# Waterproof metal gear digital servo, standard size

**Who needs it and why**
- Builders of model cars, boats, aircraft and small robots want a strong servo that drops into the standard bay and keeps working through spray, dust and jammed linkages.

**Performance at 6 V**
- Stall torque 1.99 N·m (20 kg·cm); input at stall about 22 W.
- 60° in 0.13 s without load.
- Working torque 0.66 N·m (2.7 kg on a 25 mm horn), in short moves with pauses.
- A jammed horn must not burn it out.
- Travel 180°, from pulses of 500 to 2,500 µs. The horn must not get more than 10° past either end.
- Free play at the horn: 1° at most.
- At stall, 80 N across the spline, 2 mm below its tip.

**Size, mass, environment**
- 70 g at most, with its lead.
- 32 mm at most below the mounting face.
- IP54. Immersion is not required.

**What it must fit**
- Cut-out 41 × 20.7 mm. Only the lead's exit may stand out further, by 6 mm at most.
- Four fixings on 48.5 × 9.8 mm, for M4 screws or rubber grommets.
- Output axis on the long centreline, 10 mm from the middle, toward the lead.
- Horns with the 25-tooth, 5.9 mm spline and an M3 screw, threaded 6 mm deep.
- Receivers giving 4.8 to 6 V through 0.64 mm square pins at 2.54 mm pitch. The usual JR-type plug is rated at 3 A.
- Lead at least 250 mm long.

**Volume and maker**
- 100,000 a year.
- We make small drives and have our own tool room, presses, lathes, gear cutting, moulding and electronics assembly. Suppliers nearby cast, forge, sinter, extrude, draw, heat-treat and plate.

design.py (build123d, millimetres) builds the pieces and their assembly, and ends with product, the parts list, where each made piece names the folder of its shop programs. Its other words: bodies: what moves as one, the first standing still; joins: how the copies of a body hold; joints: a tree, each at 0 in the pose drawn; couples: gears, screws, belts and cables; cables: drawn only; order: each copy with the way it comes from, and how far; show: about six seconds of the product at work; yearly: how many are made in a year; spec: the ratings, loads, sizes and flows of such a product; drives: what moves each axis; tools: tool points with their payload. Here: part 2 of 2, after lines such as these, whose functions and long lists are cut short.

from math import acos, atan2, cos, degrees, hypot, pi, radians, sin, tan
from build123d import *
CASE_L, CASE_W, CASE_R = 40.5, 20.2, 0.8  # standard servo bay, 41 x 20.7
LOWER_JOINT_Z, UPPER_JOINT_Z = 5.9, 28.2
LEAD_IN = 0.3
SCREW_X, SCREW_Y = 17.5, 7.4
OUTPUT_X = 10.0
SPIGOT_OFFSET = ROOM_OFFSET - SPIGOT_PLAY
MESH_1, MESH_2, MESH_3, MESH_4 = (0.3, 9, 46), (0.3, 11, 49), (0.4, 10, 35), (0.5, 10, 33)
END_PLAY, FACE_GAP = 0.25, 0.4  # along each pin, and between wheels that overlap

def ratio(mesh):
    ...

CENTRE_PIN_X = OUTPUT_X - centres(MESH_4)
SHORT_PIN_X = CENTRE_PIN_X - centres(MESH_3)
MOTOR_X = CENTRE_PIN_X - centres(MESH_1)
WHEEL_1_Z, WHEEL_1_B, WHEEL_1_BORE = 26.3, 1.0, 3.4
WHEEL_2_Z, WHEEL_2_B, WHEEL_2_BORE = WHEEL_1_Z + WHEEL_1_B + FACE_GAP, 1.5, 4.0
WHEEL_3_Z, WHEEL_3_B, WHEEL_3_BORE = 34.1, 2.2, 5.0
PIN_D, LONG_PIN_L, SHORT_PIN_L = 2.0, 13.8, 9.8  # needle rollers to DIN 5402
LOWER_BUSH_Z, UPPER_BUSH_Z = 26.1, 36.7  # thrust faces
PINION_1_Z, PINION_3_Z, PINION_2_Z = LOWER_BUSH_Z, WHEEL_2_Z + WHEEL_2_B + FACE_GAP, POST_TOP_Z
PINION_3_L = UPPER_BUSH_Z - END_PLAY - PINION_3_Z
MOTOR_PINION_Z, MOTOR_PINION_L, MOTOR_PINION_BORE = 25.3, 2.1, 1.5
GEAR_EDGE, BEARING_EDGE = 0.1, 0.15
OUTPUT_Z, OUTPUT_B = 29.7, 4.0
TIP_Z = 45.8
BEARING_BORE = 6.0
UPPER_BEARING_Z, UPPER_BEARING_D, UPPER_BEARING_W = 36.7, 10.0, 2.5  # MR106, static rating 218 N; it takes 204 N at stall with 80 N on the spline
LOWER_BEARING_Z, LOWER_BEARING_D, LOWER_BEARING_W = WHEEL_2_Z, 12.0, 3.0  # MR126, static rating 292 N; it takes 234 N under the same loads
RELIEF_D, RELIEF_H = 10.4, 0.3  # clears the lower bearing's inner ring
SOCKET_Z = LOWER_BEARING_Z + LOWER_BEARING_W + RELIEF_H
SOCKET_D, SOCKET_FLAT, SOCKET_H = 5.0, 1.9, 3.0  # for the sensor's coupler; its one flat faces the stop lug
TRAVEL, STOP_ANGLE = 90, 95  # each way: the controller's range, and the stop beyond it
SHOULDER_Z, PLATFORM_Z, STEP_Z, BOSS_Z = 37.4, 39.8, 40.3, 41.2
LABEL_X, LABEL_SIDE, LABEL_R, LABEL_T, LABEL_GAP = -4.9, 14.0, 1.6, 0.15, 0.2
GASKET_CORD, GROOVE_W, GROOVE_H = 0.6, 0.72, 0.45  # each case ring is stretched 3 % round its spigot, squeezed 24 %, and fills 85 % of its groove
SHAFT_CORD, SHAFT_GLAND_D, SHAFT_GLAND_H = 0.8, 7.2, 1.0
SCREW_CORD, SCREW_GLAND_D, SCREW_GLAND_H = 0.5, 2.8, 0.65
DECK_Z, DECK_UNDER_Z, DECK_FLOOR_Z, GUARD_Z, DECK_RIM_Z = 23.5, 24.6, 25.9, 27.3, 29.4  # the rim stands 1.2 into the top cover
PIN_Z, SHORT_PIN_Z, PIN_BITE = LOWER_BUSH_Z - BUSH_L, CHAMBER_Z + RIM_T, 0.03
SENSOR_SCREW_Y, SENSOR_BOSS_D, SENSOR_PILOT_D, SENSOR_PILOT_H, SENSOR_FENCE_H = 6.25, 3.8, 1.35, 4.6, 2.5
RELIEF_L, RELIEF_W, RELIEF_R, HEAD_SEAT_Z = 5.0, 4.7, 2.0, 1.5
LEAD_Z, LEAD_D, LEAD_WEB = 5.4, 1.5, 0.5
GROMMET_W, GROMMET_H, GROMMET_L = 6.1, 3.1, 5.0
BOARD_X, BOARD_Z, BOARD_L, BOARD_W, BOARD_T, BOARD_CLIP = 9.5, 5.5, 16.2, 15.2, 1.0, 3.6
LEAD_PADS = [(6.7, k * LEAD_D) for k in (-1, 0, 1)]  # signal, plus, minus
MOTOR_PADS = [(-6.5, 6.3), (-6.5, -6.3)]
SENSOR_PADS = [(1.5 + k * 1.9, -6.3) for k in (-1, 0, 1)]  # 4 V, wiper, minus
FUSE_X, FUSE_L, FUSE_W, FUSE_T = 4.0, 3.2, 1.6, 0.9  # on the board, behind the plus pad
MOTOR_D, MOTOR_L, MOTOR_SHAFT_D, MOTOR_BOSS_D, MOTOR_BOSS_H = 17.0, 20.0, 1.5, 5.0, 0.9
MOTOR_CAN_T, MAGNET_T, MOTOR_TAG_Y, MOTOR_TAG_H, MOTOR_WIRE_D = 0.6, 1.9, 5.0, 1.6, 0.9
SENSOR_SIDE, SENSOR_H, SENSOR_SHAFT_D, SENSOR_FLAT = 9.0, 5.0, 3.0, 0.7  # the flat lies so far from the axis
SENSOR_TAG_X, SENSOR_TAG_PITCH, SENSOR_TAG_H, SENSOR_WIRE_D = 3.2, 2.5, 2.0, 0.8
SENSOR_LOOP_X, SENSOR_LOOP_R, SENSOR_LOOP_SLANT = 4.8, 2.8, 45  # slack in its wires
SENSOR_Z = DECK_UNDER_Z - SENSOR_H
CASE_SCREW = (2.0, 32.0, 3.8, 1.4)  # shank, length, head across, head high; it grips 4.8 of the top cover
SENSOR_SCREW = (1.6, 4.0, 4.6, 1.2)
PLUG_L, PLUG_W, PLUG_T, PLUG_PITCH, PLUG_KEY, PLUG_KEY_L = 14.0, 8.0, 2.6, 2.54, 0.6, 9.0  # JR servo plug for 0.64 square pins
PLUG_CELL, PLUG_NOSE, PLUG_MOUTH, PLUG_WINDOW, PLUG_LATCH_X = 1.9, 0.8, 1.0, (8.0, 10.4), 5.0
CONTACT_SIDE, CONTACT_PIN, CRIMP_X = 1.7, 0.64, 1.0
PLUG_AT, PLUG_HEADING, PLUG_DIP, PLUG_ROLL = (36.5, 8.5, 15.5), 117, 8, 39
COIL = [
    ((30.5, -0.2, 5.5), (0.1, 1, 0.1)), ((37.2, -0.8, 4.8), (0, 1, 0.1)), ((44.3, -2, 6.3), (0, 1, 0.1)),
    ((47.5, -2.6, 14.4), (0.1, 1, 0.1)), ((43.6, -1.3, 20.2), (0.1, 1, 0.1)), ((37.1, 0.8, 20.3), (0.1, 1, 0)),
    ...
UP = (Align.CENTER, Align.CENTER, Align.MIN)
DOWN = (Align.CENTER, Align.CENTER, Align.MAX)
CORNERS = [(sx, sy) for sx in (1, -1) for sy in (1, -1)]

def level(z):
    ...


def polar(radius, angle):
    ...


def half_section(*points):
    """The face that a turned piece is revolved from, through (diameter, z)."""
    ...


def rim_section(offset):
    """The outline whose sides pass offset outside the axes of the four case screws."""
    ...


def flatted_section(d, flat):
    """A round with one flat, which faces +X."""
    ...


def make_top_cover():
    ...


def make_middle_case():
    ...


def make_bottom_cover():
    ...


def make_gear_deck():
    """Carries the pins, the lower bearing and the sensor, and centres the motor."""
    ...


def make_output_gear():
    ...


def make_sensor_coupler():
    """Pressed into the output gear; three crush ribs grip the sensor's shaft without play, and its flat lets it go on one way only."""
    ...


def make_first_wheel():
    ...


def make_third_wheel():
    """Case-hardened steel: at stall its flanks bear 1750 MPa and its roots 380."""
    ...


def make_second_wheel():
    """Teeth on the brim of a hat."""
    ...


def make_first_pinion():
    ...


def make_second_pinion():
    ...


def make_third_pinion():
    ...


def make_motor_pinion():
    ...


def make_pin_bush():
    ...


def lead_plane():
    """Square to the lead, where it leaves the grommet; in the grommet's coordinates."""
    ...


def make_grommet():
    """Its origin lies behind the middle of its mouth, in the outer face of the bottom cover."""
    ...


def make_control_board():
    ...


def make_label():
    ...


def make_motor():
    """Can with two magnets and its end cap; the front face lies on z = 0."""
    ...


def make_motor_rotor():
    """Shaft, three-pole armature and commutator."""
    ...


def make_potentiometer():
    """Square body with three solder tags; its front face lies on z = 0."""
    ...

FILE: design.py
def make_potentiometer_shaft():
    """At the middle of the track its one flat faces the tags."""
    flat_z, top_z = SOCKET_Z - RELIEF_H - DECK_UNDER_Z, SOCKET_Z + SOCKET_H - END_PLAY - DECK_UNDER_Z
    with BuildPart() as shaft:
        with Locations((0, 0, flat_z)):
            Cylinder(SENSOR_SHAFT_D / 2, flat_z + SENSOR_H - 1.1, align=DOWN)
        extrude(level(flat_z) * flatted_section(SENSOR_SHAFT_D, SENSOR_FLAT), amount=top_z - flat_z, dir=(0, 0, 1))
        chamfer(shaft.edges().group_by(Axis.Z)[-1], LEAD_IN)
    return shaft.part


def make_bearing_inner_ring(outside, width):
    with BuildPart() as ring:
        Cylinder(BEARING_BORE / 2 + (outside - BEARING_BORE) / 8, width, align=UP)
        Cylinder(BEARING_BORE / 2, width, align=UP, mode=Mode.SUBTRACT)
        chamfer(ring.edges().filter_by(GeomType.CIRCLE).group_by(SortBy.RADIUS)[0], BEARING_EDGE)
    return ring.part


def make_bearing_outer_ring(outside, width):
    """The balls and their cage are drawn as a sunk band"""
    wall, edge = (outside - BEARING_BORE) / 4, BEARING_EDGE
    ring_d, band_d = outside - wall, BEARING_BORE + wall + 0.06
    with BuildPart() as ring:
        revolve(half_section(
            (band_d, 0.25), (ring_d, 0.25), (ring_d, 0), (outside - 2 * edge, 0), (outside, edge), (outside, width - edge), (outside - 2 * edge, width), (ring_d, width),
            (ring_d, width - 0.25), (band_d, width - 0.25)))
    return ring.part


def make_pin(d, length):
    with BuildPart() as pin:
        Cylinder(d / 2, length, align=UP)
        chamfer(pin.edges().filter_by(GeomType.CIRCLE), 0.15)
    return pin.part


def make_screw(d, length, head_d, head_h):
    """Pan head with a cross recess; the shank points to -z."""
    with BuildPart() as screw:
        Cylinder(head_d / 2, head_h, align=UP)
        fillet(screw.edges().sort_by(Axis.Z)[-1], 0.6 * head_h)
        Cylinder(d / 2, length, align=DOWN)
        chamfer(screw.edges().sort_by(Axis.Z)[0], d / 5)
        for angle in (0, 90):
            with BuildSketch(Plane.XZ.rotated((0, 0, angle))):
                Polygon((-d / 2, head_h), (-d / 8, head_h - d / 2), (d / 8, head_h - d / 2), (d / 2, head_h), align=None)
            extrude(amount=d / 9, both=True, mode=Mode.SUBTRACT)
    return screw.part


def make_o_ring(bore, cord):
    with BuildPart() as ring:
        Torus((bore + cord) / 2, cord / 2)
    return ring.part


def make_gasket():
    """A thin, closed O-ring as it lies stretched round the deck's rim or the bottom cover's lip."""
    with BuildPart() as gasket:
        path = rim_section(SPIGOT_OFFSET + GASKET_CORD / 2).wire()
        with BuildSketch(Plane(path @ 0, z_dir=path % 0)):
            Circle(GASKET_CORD / 2)
        sweep(path=path)
    return gasket.part


def make_fuse():
    """Chip of size 1206; it stands on z = 0."""
    with BuildPart() as fuse:
        Box(FUSE_L, FUSE_W, FUSE_T, align=UP)
    return fuse.part


def make_plug_housing():
    """The wires enter at x = 0; two bevelled edges key it."""
    window_l = PLUG_WINDOW[1] - PLUG_WINDOW[0]
    with BuildPart() as plug:
        Box(PLUG_L, PLUG_W, PLUG_T, align=(Align.MIN, Align.CENTER, Align.CENTER))
        with BuildSketch(Plane.YZ.offset(PLUG_L)):
            with Locations((PLUG_W / 2, -PLUG_T / 2), (-PLUG_W / 2, -PLUG_T / 2)):
                RegularPolygon(PLUG_KEY * 0.8, 4)
        extrude(amount=-PLUG_KEY_L, mode=Mode.SUBTRACT)
        for side, x in ((PLUG_CELL, PLUG_L - PLUG_NOSE), (PLUG_MOUTH, PLUG_L)):
            with BuildSketch(Plane.YZ):
                with GridLocations(PLUG_PITCH, 0, 3, 1):
                    Rectangle(side, side)
            extrude(amount=x, mode=Mode.SUBTRACT)
        with BuildSketch(Plane.YZ.offset(PLUG_L)):
            with GridLocations(PLUG_PITCH, 0, 3, 1):
                Rectangle(PLUG_CELL - 0.1, PLUG_CELL - 0.1)
        extrude(amount=-PLUG_NOSE / 2, taper=45, mode=Mode.SUBTRACT)
        # Window over the contacts, and the three latches
        with BuildSketch(level(PLUG_T / 2)):
            with Locations(((PLUG_LATCH_X + PLUG_WINDOW[1]) / 2, 0)):
                Rectangle(PLUG_WINDOW[1] - PLUG_LATCH_X, 2 * PLUG_PITCH + PLUG_CELL)
            with Locations(((PLUG_LATCH_X + PLUG_WINDOW[0]) / 2, 0)):
                with GridLocations(0, PLUG_PITCH, 1, 3):
                    Rectangle(PLUG_WINDOW[1] - PLUG_LATCH_X - window_l, PLUG_CELL - 0.6, mode=Mode.SUBTRACT)
        extrude(amount=(PLUG_CELL - PLUG_T) / 2 - 0.1, mode=Mode.SUBTRACT)
    return plug.part


def make_plug_contact():
    """Crimp barrel, spine and socket, as they lie in the housing."""
    socket_l = PLUG_L - PLUG_NOSE - PLUG_WINDOW[0]
    along = (Align.MIN, Align.CENTER, Align.CENTER)
    with BuildPart() as contact:
        with Locations((PLUG_WINDOW[0], 0)):
            Box(socket_l, CONTACT_SIDE, PLUG_CELL, align=along)
            Box(socket_l, CONTACT_PIN, CONTACT_PIN, align=along, mode=Mode.SUBTRACT)
        with Locations((CRIMP_X, 0, 0.1 - PLUG_CELL / 2)):
            Box(PLUG_WINDOW[0], CONTACT_SIDE / 2, 0.2, align=along)
        with BuildSketch(Plane.YZ.offset(CRIMP_X)):
            Circle(PLUG_CELL / 2 - 0.04)
            Circle(LEAD_D / 2, mode=Mode.SUBTRACT)
        extrude(amount=2 * CRIMP_X)
    return contact.part


PLUG_PLACE = Pos(*PLUG_AT) * Rot(Z=PLUG_HEADING) * Rot(Y=PLUG_DIP) * Rot(X=PLUG_ROLL)


def on_case(place, way):
    return ["case", [round(v, 3) for v in Vector(place)], [round(v, 3) for v in Vector(way).normalized()]]


def lead_wire(k):
    """One wire of the lead (-1 signal, 0 plus, 1 minus), from its pad through the grommet and the coil into its contact."""
    plug = Plane(PLUG_PLACE)
    outlet = Vector(CASE_L / 2 + GROMMET_L, k * LEAD_D, LEAD_Z)
    inlet = plug.from_local_coords((0, -k * PLUG_PITCH, 0))
    middle = [Vector(CASE_L / 2 + GROMMET_L, 0, LEAD_Z), *[Vector(place) for place, _ in COIL], plug.origin]
    places = [outlet]
    for before, here, after, (_, across) in zip(middle, middle[1:], middle[2:], COIL):
        ahead = ((after - here).normalized() + (here - before).normalized()).normalized()
        places.append(here + (Vector(across) - ahead * ahead.dot(Vector(across))).normalized() * k * LEAD_D)
    places.append(inlet)
    way = lead_plane().z_dir
    curve = Spline(*places, tangents=[way, plug.x_dir], tangent_scalars=(1, 1))
    steps = 3 * len(places)
    return [
        on_case(outlet - way * (outlet.X - BOARD_X - LEAD_PADS[k + 1][0]) / way.X, way),
        *[on_case(curve @ (i / steps), curve % (i / steps)) for i in range(steps + 1)],
        on_case(inlet + plug.x_dir * 3 * CRIMP_X, plug.x_dir)]


def motor_wire(k):
    """From its tag in a hairpin under the board; the slack lets the bottom cover be laid aside."""
    (x, y), z = MOTOR_PADS[k], DECK_Z - MOTOR_L - MOTOR_TAG_H + 0.2
    side, bend, inner_y = (1, -1)[k], BOARD_Z - z, 0.6 * MOTOR_WIRE_D
    radius = (abs(y) - inner_y) / 2
    return [
        on_case((MOTOR_X, side * MOTOR_TAG_Y, z), (1, 0, 0)),
        on_case((BOARD_X + x, side * inner_y, z), (1, 0, 0)),
        on_case((BOARD_X, side * inner_y, z), (1, 0, 0)),
        on_case((BOARD_X + radius, side * (inner_y + radius), z), (0, side, 0)),
        on_case((BOARD_X, y, z), (-1, 0, 0)),
        on_case((BOARD_X + x + bend, y, z), (-1, 0, 0)),
        on_case((BOARD_X + x, y, BOARD_Z), (0, 0, 1))]


def sensor_wire(k):
    """From its tag in a slanting loop toward the motor, and past the capacitor to its pad."""
    (x, y), top_z = SENSOR_PADS[k], BOARD_Z + BOARD_T
    tag = Vector(OUTPUT_X + SENSOR_TAG_X, (k - 1) * SENSOR_TAG_PITCH, SENSOR_Z - SENSOR_TAG_H + 0.3)
    start, slant = Vector(SENSOR_LOOP_X, tag.Y, tag.Z), Vector(0, *polar(-SENSOR_LOOP_R, radians(SENSOR_LOOP_SLANT)))
    return [
        on_case(tag, (-1, 0, 0)),
        on_case(start, (-1, 0, 0)),
        on_case(start + slant - (SENSOR_LOOP_R, 0, 0), slant),
        on_case(start + 2 * slant, (1, 0, 0)),
        on_case((BOARD_X + x, y, top_z + SENSOR_LOOP_R / 2), (0, 0, -1)),
        on_case((BOARD_X + x, y, top_z), (0, 0, -1))]


if __name__ == "__main__":
    bush, case_screw, sensor_screw = make_pin_bush(), make_screw(*CASE_SCREW), make_screw(*SENSOR_SCREW)
    screw_ring, contact, flip = make_o_ring(CASE_SCREW[0] - 0.1, SCREW_CORD), make_plug_contact(), Rot(X=180)
    assembly = Compound(children=[
        make_middle_case(),  # Middle case-1
        make_top_cover(),  # Top cover-1
        make_bottom_cover(),  # Bottom cover-1
        make_gear_deck(),  # Gear deck-1
        Pos(LABEL_X, 0, PLATFORM_Z - LABEL_T - 0.05) * make_label(),  # Label-1
        Pos(CASE_L / 2, 0, LEAD_Z) * make_grommet(),  # Grommet-1
        Pos(BOARD_X, 0, BOARD_Z) * make_control_board(),  # Control board-1
        Pos(BOARD_X + FUSE_X, 0, BOARD_Z + BOARD_T) * make_fuse(),  # Fuse-1
        Pos(MOTOR_X, 0, DECK_Z) * make_motor(),  # Motor-1
        Pos(MOTOR_X, 0, DECK_Z) * make_motor_rotor(),  # Motor rotor-1
        Pos(MOTOR_X, 0, MOTOR_PINION_Z) * Rot(Z=180 / MESH_1[1]) * make_motor_pinion(),  # Motor pinion-1
        Pos(CENTRE_PIN_X, 0, WHEEL_1_Z) * make_first_wheel(),  # First wheel-1
        Pos(CENTRE_PIN_X, 0, PINION_1_Z) * make_first_pinion(),  # First pinion-1
        Pos(SHORT_PIN_X, 0, WHEEL_2_Z) * make_second_wheel(),  # Second wheel-1
        Pos(SHORT_PIN_X, 0, PINION_2_Z) * make_second_pinion(),  # Second pinion-1
        Pos(CENTRE_PIN_X, 0, WHEEL_3_Z + WHEEL_3_B) * flip * make_third_wheel(),  # Third wheel-1
        Pos(CENTRE_PIN_X, 0, PINION_3_Z + PINION_3_L) * flip * make_third_pinion(),  # Third pinion-1
        Pos(OUTPUT_X, 0, OUTPUT_Z) * make_output_gear(),  # Output gear-1
        Pos(CENTRE_PIN_X, 0, PIN_Z) * make_pin(PIN_D, LONG_PIN_L),  # Long pin-1
        Pos(SHORT_PIN_X, 0, SHORT_PIN_Z) * make_pin(PIN_D, SHORT_PIN_L),  # Short pin-1
        Pos(CENTRE_PIN_X, 0, LOWER_BUSH_Z) * flip * bush,  # Pin bush-1
        Pos(CENTRE_PIN_X, 0, UPPER_BUSH_Z) * bush,  # Pin bush-2
        Pos(SHORT_PIN_X, 0, UPPER_BUSH_Z) * bush,  # Pin bush-3
        Pos(OUTPUT_X, 0, UPPER_BEARING_Z) * make_bearing_inner_ring(UPPER_BEARING_D, UPPER_BEARING_W),  # Bearing inner ring-1
        Pos(OUTPUT_X, 0, UPPER_BEARING_Z) * make_bearing_outer_ring(UPPER_BEARING_D, UPPER_BEARING_W),  # Bearing outer ring-1
        Pos(OUTPUT_X, 0, LOWER_BEARING_Z) * make_bearing_inner_ring(LOWER_BEARING_D, LOWER_BEARING_W),  # Lower bearing inner ring-1
        Pos(OUTPUT_X, 0, LOWER_BEARING_Z) * make_bearing_outer_ring(LOWER_BEARING_D, LOWER_BEARING_W),  # Lower bearing outer ring-1
        Pos(OUTPUT_X, 0, SOCKET_Z) * make_sensor_coupler(),  # Sensor coupler-1
        Pos(OUTPUT_X, 0, DECK_UNDER_Z) * make_potentiometer(),  # Potentiometer-1
        Pos(OUTPUT_X, 0, DECK_UNDER_Z) * make_potentiometer_shaft(),  # Potentiometer shaft-1
        *[Pos(OUTPUT_X, side * SENSOR_SCREW_Y, SENSOR_Z) * flip * sensor_screw for side in (1, -1)],  # Sensor screw
        *[Pos(sx * SCREW_X, sy * SCREW_Y, HEAD_SEAT_Z) * flip * case_screw for sx, sy in CORNERS],  # Case screw
        *[Pos(sx * SCREW_X, sy * SCREW_Y, HEAD_SEAT_Z + SCREW_GLAND_H / 2) * screw_ring for sx, sy in CORNERS],  # Screw ring
        Pos(OUTPUT_X, 0, UPPER_BEARING_Z + UPPER_BEARING_W + SHAFT_GLAND_H - SHAFT_CORD / 2) * make_o_ring(BEARING_BORE - 0.2, SHAFT_CORD),  # Shaft ring-1
        Pos(0, 0, UPPER_JOINT_Z - GROOVE_H / 2) * make_gasket(),  # Upper gasket-1
        Pos(0, 0, LOWER_JOINT_Z + GROOVE_H / 2) * make_gasket(),  # Lower gasket-1
        PLUG_PLACE * make_plug_housing(),  # Plug housing-1
        *[PLUG_PLACE * Pos(0, k * PLUG_PITCH) * contact for k in (-1, 0, 1)],  # Plug contact
    ])

ABOVE, BELOW, AXIS = [0, 0, 1], [0, 0, -1], [0, 0, 1]
GEAR_STEEL = "case-hardening steel 16MnCr5"
NYLON = "PA6-GF30"
MOTOR = "cored brushed DC motor 17 x 20, wound to order, 6 V, 20900 rpm, 1.41 ohm, stall 11.1 mN m at 4.25 A, knurled shaft 1.5"
BEARING, LOWER_BEARING = "ball bearing MR106, 6 x 10 x 2.5", "ball bearing MR126, 6 x 12 x 3"
GASKET = "O-ring 34 x 0.6 NBR"
GREASE = "synthetic lithium grease with MoS2, NLGI 2, -40 to 120 C, safe on nylon and NBR"
SENSOR = "servo potentiometer 9 mm square, 5k linear, 220 degrees, shaft 3 with one flat"
PLUG = "JR servo plug, 3 pole, 2.54 mm pitch, 3 A, with crimp contacts"


def forming_thread(screw, length):
    return [{"male": True, "d": screw[0], "pitch": -0.32 * screw[0], "from": [0, 0, length - screw[1]], "to": [0, 0, -screw[1]]}]


product = {
    "name": "Waterproof metal gear digital servo, 20 kg cm",
    "yearly": 100000,
    "pieces": {
        "Middle case": {"folder": "middle_case", "material": "aluminium 6063-T6", "finish": "#0a86d8 anodised aluminium"},
        "Top cover": {"folder": "top_cover", "material": NYLON, "finish": "black plastic"},
        "Bottom cover": {"folder": "bottom_cover", "material": NYLON, "finish": "black plastic"},
        "Gear deck": {"folder": "gear_deck", "material": NYLON, "finish": "black plastic"},
        "Label": {"folder": "label", "material": "PET", "finish": "#141414 plastic"},
        "Grommet": {"folder": "grommet", "material": "rubber NBR", "finish": "black rubber"},
        "Control board": {"folder": "control_board", "material": "FR4", "finish": "green plastic"},
        "Motor pinion": {"folder": "motor_pinion", "material": "brass C360", "finish": "brass"},
        "First wheel": {"folder": "first_wheel", "material": "aluminium 7075-T6", "finish": "aluminium"},
        "Second wheel": {"folder": "second_wheel", "material": "brass C360", "finish": "brass"},
        "Third wheel": {"folder": "third_wheel", "material": GEAR_STEEL, "finish": "blackened steel"},
        "First pinion": {"folder": "first_pinion", "material": GEAR_STEEL, "finish": "blackened steel"},
        "Second pinion": {"folder": "second_pinion", "material": GEAR_STEEL, "finish": "blackened steel"},
        "Third pinion": {"folder": "third_pinion", "material": GEAR_STEEL, "finish": "blackened steel"},
        "Output gear": {"folder": "output_gear", "material": GEAR_STEEL, "finish": "nickel"},
        "Sensor coupler": {"folder": "sensor_coupler", "material": "acetal (POM)", "finish": "white plastic"},
        "Pin bush": {"folder": "pin_bush", "material": "brass C360", "finish": "brass"},
        "Motor": {"bought": MOTOR, "material": "steel", "finish": "zinc steel", "grams": 13},
        "Motor rotor": {"bought": MOTOR, "material": "steel", "finish": "steel", "grams": 6},
        "Potentiometer": {"bought": SENSOR, "material": "PBT-GF30", "finish": "dark grey plastic", "grams": 1},
        "Potentiometer shaft": {"bought": SENSOR, "material": "brass", "finish": "brass", "grams": 0.7},
        "Fuse": {"bought": "slow chip fuse 1206, 3 A, 32 V, bears 6 A for at least 1 s, 0.03 ohm", "material": "FR4", "finish": "white plastic", "grams": 0.02},
        "Long pin": {"bought": "hardened needle roller 2 x 13.8, DIN 5402", "material": "hardened steel", "finish": "steel"},
        "Short pin": {"bought": "hardened needle roller 2 x 9.8, DIN 5402", "material": "hardened steel", "finish": "steel"},
        "Bearing inner ring": {"bought": BEARING, "material": "steel", "finish": "steel", "grams": 0.2},
        "Bearing outer ring": {"bought": BEARING, "material": "steel", "finish": "steel", "grams": 0.4},
        "Lower bearing inner ring": {"bought": LOWER_BEARING, "material": "steel", "finish": "steel", "grams": 0.4},
        "Lower bearing outer ring": {"bought": LOWER_BEARING, "material": "steel", "finish": "steel", "grams": 0.9},
        "Case screw": {"bought": "thread-forming pan head screw 2 x 32, cross recess, black zinc", "material": "steel", "finish": "blackened steel", "threads": forming_thread(CASE_SCREW, 10)},
        "Sensor screw": {"bought": "thread-forming washer head screw 1.6 x 4, cross recess", "material": "steel", "finish": "zinc steel", "threads": forming_thread(SENSOR_SCREW, SENSOR_SCREW[1])},
        "Screw ring": {"bought": "O-ring 1.9 x 0.5 NBR", "material": "rubber NBR", "finish": "black rubber"},
        "Shaft ring": {"bought": "O-ring 5.8 x 0.8 NBR", "material": "rubber NBR", "finish": "black rubber"},
        "Upper gasket": {"bought": GASKET, "material": "rubber NBR", "finish": "black rubber"},
        "Lower gasket": {"bought": GASKET, "material": "rubber NBR", "finish": "black rubber"},
        "Plug housing": {"bought": PLUG, "material": "PA6", "finish": "black plastic", "grams": 0.2},
        "Plug contact": {"bought": PLUG, "material": "brass", "finish": "nickel", "grams": 0.07},
    },
    "bodies": {
        "case": ["Middle case-1"],
        "output": ["Output gear-1", "Bearing inner ring-1", "Lower bearing outer ring-1", "Sensor coupler-1", "Potentiometer shaft-1"],
        "third gear": ["Third wheel-1", "Third pinion-1"],
        "second gear": ["Second wheel-1", "Second pinion-1"],
        "first gear": ["First wheel-1", "First pinion-1"],
        "rotor": ["Motor rotor-1", "Motor pinion-1"],
    },
    "joins": [
        ["Motor pinion-1", "Motor rotor-1", "press"],  # on the shaft's knurl
        ["First pinion-1", "First wheel-1", "press"],  # each pinion's stubbed teeth in its wheel's splines
        ["Second pinion-1", "Second wheel-1", "press"],
        ["Third pinion-1", "Third wheel-1", "press"],
        ["Lower bearing outer ring-1", "Output gear-1", "press"],
        ["Sensor coupler-1", "Output gear-1", "press"],
        ["Potentiometer shaft-1", "Sensor coupler-1", "press"],  # between crush ribs, with about 30 N
        ["Short pin-1", "Gear deck-1", "press"],  # between crush ribs
        ["Bearing outer ring-1", "Top cover-1", "press"],  # between crush ribs
        ["Pin bush-1", "Gear deck-1", "press"],  # each bush on its knurl
        ["Pin bush-2", "Top cover-1", "press"],
        ["Pin bush-3", "Top cover-1", "press"],
        ["Motor-1", "Middle case-1", "glue"],
        ["Control board-1", "Bottom cover-1", "glue"],  # a dab of silicone on each ledge, which peels for a repair
        ["Fuse-1", "Control board-1", "glue"],  # soldered
        ["Label-1", "Top cover-1", "glue"],
    ],

    "joints": [
        {"name": "output", "type": "hinge", "on": "case", "moves": "output", "at": [OUTPUT_X, 0, UPPER_BEARING_Z], "axis": AXIS, "range": [-TRAVEL, TRAVEL]},
        {"name": "third gear", "type": "hinge", "on": "case", "moves": "third gear", "at": [CENTRE_PIN_X, 0, WHEEL_3_Z], "axis": AXIS},
        {"name": "second gear", "type": "hinge", "on": "case", "moves": "second gear", "at": [SHORT_PIN_X, 0, WHEEL_3_Z], "axis": AXIS},
        {"name": "first gear", "type": "hinge", "on": "case", "moves": "first gear", "at": [CENTRE_PIN_X, 0, WHEEL_2_Z], "axis": AXIS},
        {"name": "rotor", "type": "hinge", "on": "case", "moves": "rotor", "at": [MOTOR_X, 0, DECK_Z], "axis": AXIS},
    ],
    "couples": [
        {"follows": "third gear", "drive": "output", "ratio": -ratio(MESH_4), "between": ["Third pinion-1", "Output gear-1"]},
        {"follows": "second gear", "drive": "third gear", "ratio": -ratio(MESH_3), "between": ["Second pinion-1", "Third wheel-1"]},
        {"follows": "first gear", "drive": "second gear", "ratio": -ratio(MESH_2), "between": ["First pinion-1", "Second wheel-1"]},
        {"follows": "rotor", "drive": "first gear", "ratio": -ratio(MESH_1), "between": ["Motor pinion-1", "First wheel-1"]},
    ],
    # Stall: lead, fuse and bridge leave the motor 3.8 A and 10.0 mN m; x 263 x 0.77 (greased, friction 0.09) = 2.03 N m. Free: 20900 rpm / 263 = 0.126 s for 60 degrees.
    "drives": [{"joint": "output", "by": ["Motor-1", "Motor rotor-1"], "rated": 0.66, "peak": 1.99, "speed": 462, "brake": False}],  # rated: a third of stall
    "tools": [{"on": "Output gear-1", "at": [OUTPUT_X, 0, TIP_Z], "payload_kg": 2.7}],  # the working load hangs on the user's 25 mm horn, not on the spline's tip
    # Supply rail: 4.8 to 6 V from the receiver, by the red and brown wires (26 AWG) to J1, with slow 3 A fuse F1 behind its plus pad; 1.3 A at the working load, 3.8 A at stall,
    # which lead and plug bear for seconds. U1 works the current out from its duty and the sensor's speed: it ramps a reversal so as not to pass
    # the stall current, cuts back to the working current after 2 s over 3 A or 8 s over 1.5 A, and switches off at 70 C on its own sensor.
    # Logic rail: 4 V, 10 mA, from regulator U2, for controller U1, the low-side gates and the potentiometer.
    # Motor: H-bridge Q1 to Q4, by two wires from M1. Potentiometer: three wires to RV1, its wiper on U1's converter.
    # Command: pulses of 500 to 2500 us by the orange wire to U1; without them the bridge is off. No brake, fan or stop button.
    # Each wire ends at its pad; its stripped end goes on through the hole and is soldered before the bottom cover is shut
    "cables": [
        *[{"d": LEAD_D, "finish": finish, "through": lead_wire(k)} for k, finish in ((-1, "#f5871f plastic"), (0, "#d8141c plastic"), (1, "#4a2822 plastic"))],
        *[{"d": MOTOR_WIRE_D, "finish": finish, "through": motor_wire(k)} for k, finish in enumerate(("red plastic", "black plastic"))],
        *[{"d": SENSOR_WIRE_D, "finish": finish, "through": sensor_wire(k)} for k, finish in enumerate(("red plastic", "white plastic", "black plastic"))],
    ],
    "order": [
        {"group": "motor", "steps": [{"put": ["Motor-1", "Motor rotor-1"]}, {"put": ["Motor pinion-1"], "from": ABOVE, "travel": 5}]},  # a flat ram stops on the end of the shaft
        {"group": "deck", "steps": [
            {"put": ["Gear deck-1"]},
            {"put": ["Pin bush-1"], "from": ABOVE, "travel": 10},
            {"put": ["Potentiometer-1", "Potentiometer shaft-1"], "from": BELOW, "travel": 18},
            {"put": ["Sensor screw-1", "Sensor screw-2"], "from": BELOW, "travel": 8}]},
        {"group": "first gear", "steps": [{"put": ["First wheel-1"]}, {"put": ["First pinion-1"], "from": ABOVE, "travel": 5}]},
        {"group": "second gear", "steps": [{"put": ["Second wheel-1"]}, {"put": ["Second pinion-1"], "from": ABOVE, "travel": 5}]},
        {"group": "third gear", "steps": [{"put": ["Third pinion-1"]}, {"put": ["Third wheel-1"], "from": ABOVE, "travel": 5}]},
        {"group": "output", "steps": [
            {"put": ["Output gear-1"]},
            {"put": ["Sensor coupler-1"], "from": BELOW, "travel": 8},
            {"put": ["Lower bearing outer ring-1", "Lower bearing inner ring-1"], "from": BELOW, "travel": 5}]},
        {"group": "top", "steps": [
            {"put": ["Top cover-1"]},
            {"put": ["Pin bush-2", "Pin bush-3", "Shaft ring-1"], "from": BELOW, "travel": 15},
            {"put": ["Bearing outer ring-1", "Bearing inner ring-1"], "from": BELOW, "travel": 15}]},
        {"group": "bottom", "steps": [
            {"put": ["Bottom cover-1"]},
            {"put": ["Grommet-1"], "from": ABOVE, "travel": 8},
            {"put": ["Control board-1"], "from": ABOVE, "travel": 8},
            {"put": ["Fuse-1"], "from": ABOVE, "travel": 8},  # it comes soldered to the board
            {"put": ["Lower gasket-1"], "from": ABOVE, "travel": 8},  # the ring goes round the lip before the motor's and the sensor's wires are soldered
            {"put": [f"Screw ring-{n}" for n in (1, 2, 3, 4)], "from": BELOW, "travel": 5}]},
        {"put": ["Middle case-1"]},
        {"put": ["@deck"], "from": ABOVE, "travel": 15},
        {"put": ["@motor"], "from": BELOW, "travel": 30},
        {"put": ["Upper gasket-1"], "from": ABOVE, "travel": 15},
        # GREASE, 0.3 g in all, goes on both pins, on every thrust face and mesh, into both open bearings and on the shaft ring
        {"put": ["Long pin-1", "Short pin-1"], "from": ABOVE, "travel": 18, "grease": GREASE},
        {"put": ["@first gear"], "from": ABOVE, "travel": 15, "grease": GREASE},
        {"put": ["@second gear"], "from": ABOVE, "travel": 15, "grease": GREASE},
        {"put": ["@output"], "from": ABOVE, "travel": 15, "grease": GREASE},  # the sensor at the middle of its track, the lug toward the lead
        {"put": ["@third gear"], "from": ABOVE, "travel": 20, "grease": GREASE},
        {"put": ["@top"], "from": ABOVE, "travel": 20, "grease": GREASE},
        {"put": ["@bottom"], "from": BELOW, "travel": 15},
        {"put": [f"Case screw-{n}" for n in (1, 2, 3, 4)], "from": BELOW, "travel": 38},
        {"put": ["Label-1"], "from": ABOVE, "travel": 10},
        # The plug comes crimped on the lead, and arrives with it when the wires are soldered
        {"put": ["Plug housing-1", "Plug contact-1", "Plug contact-2", "Plug contact-3"], "from": [0, 1, 0], "travel": 20},
    ],
    "show": [
        {"move": {"output": TRAVEL}, "seconds": 1.2},
        {"move": {"output": -TRAVEL}, "seconds": 2},
        {"move": {"output": 30}, "seconds": 1.2},
        {"move": {"output": -30}, "seconds": 0.8},
        {"move": {"output": 0}, "seconds": 0.8},
    ],
    "spec": {"grams": 62, "volts": 6, "watts": 23, "ip": 54, "mates": [["Output gear-1", "M3"]], "loads": [{"joint": "output", "newton_metres": 1.99}, {"on": "Output gear-1", "newtons": 80, "way": [0, 1, 0], "at": [OUTPUT_X, 0, TIP_Z - 2]}]},
}
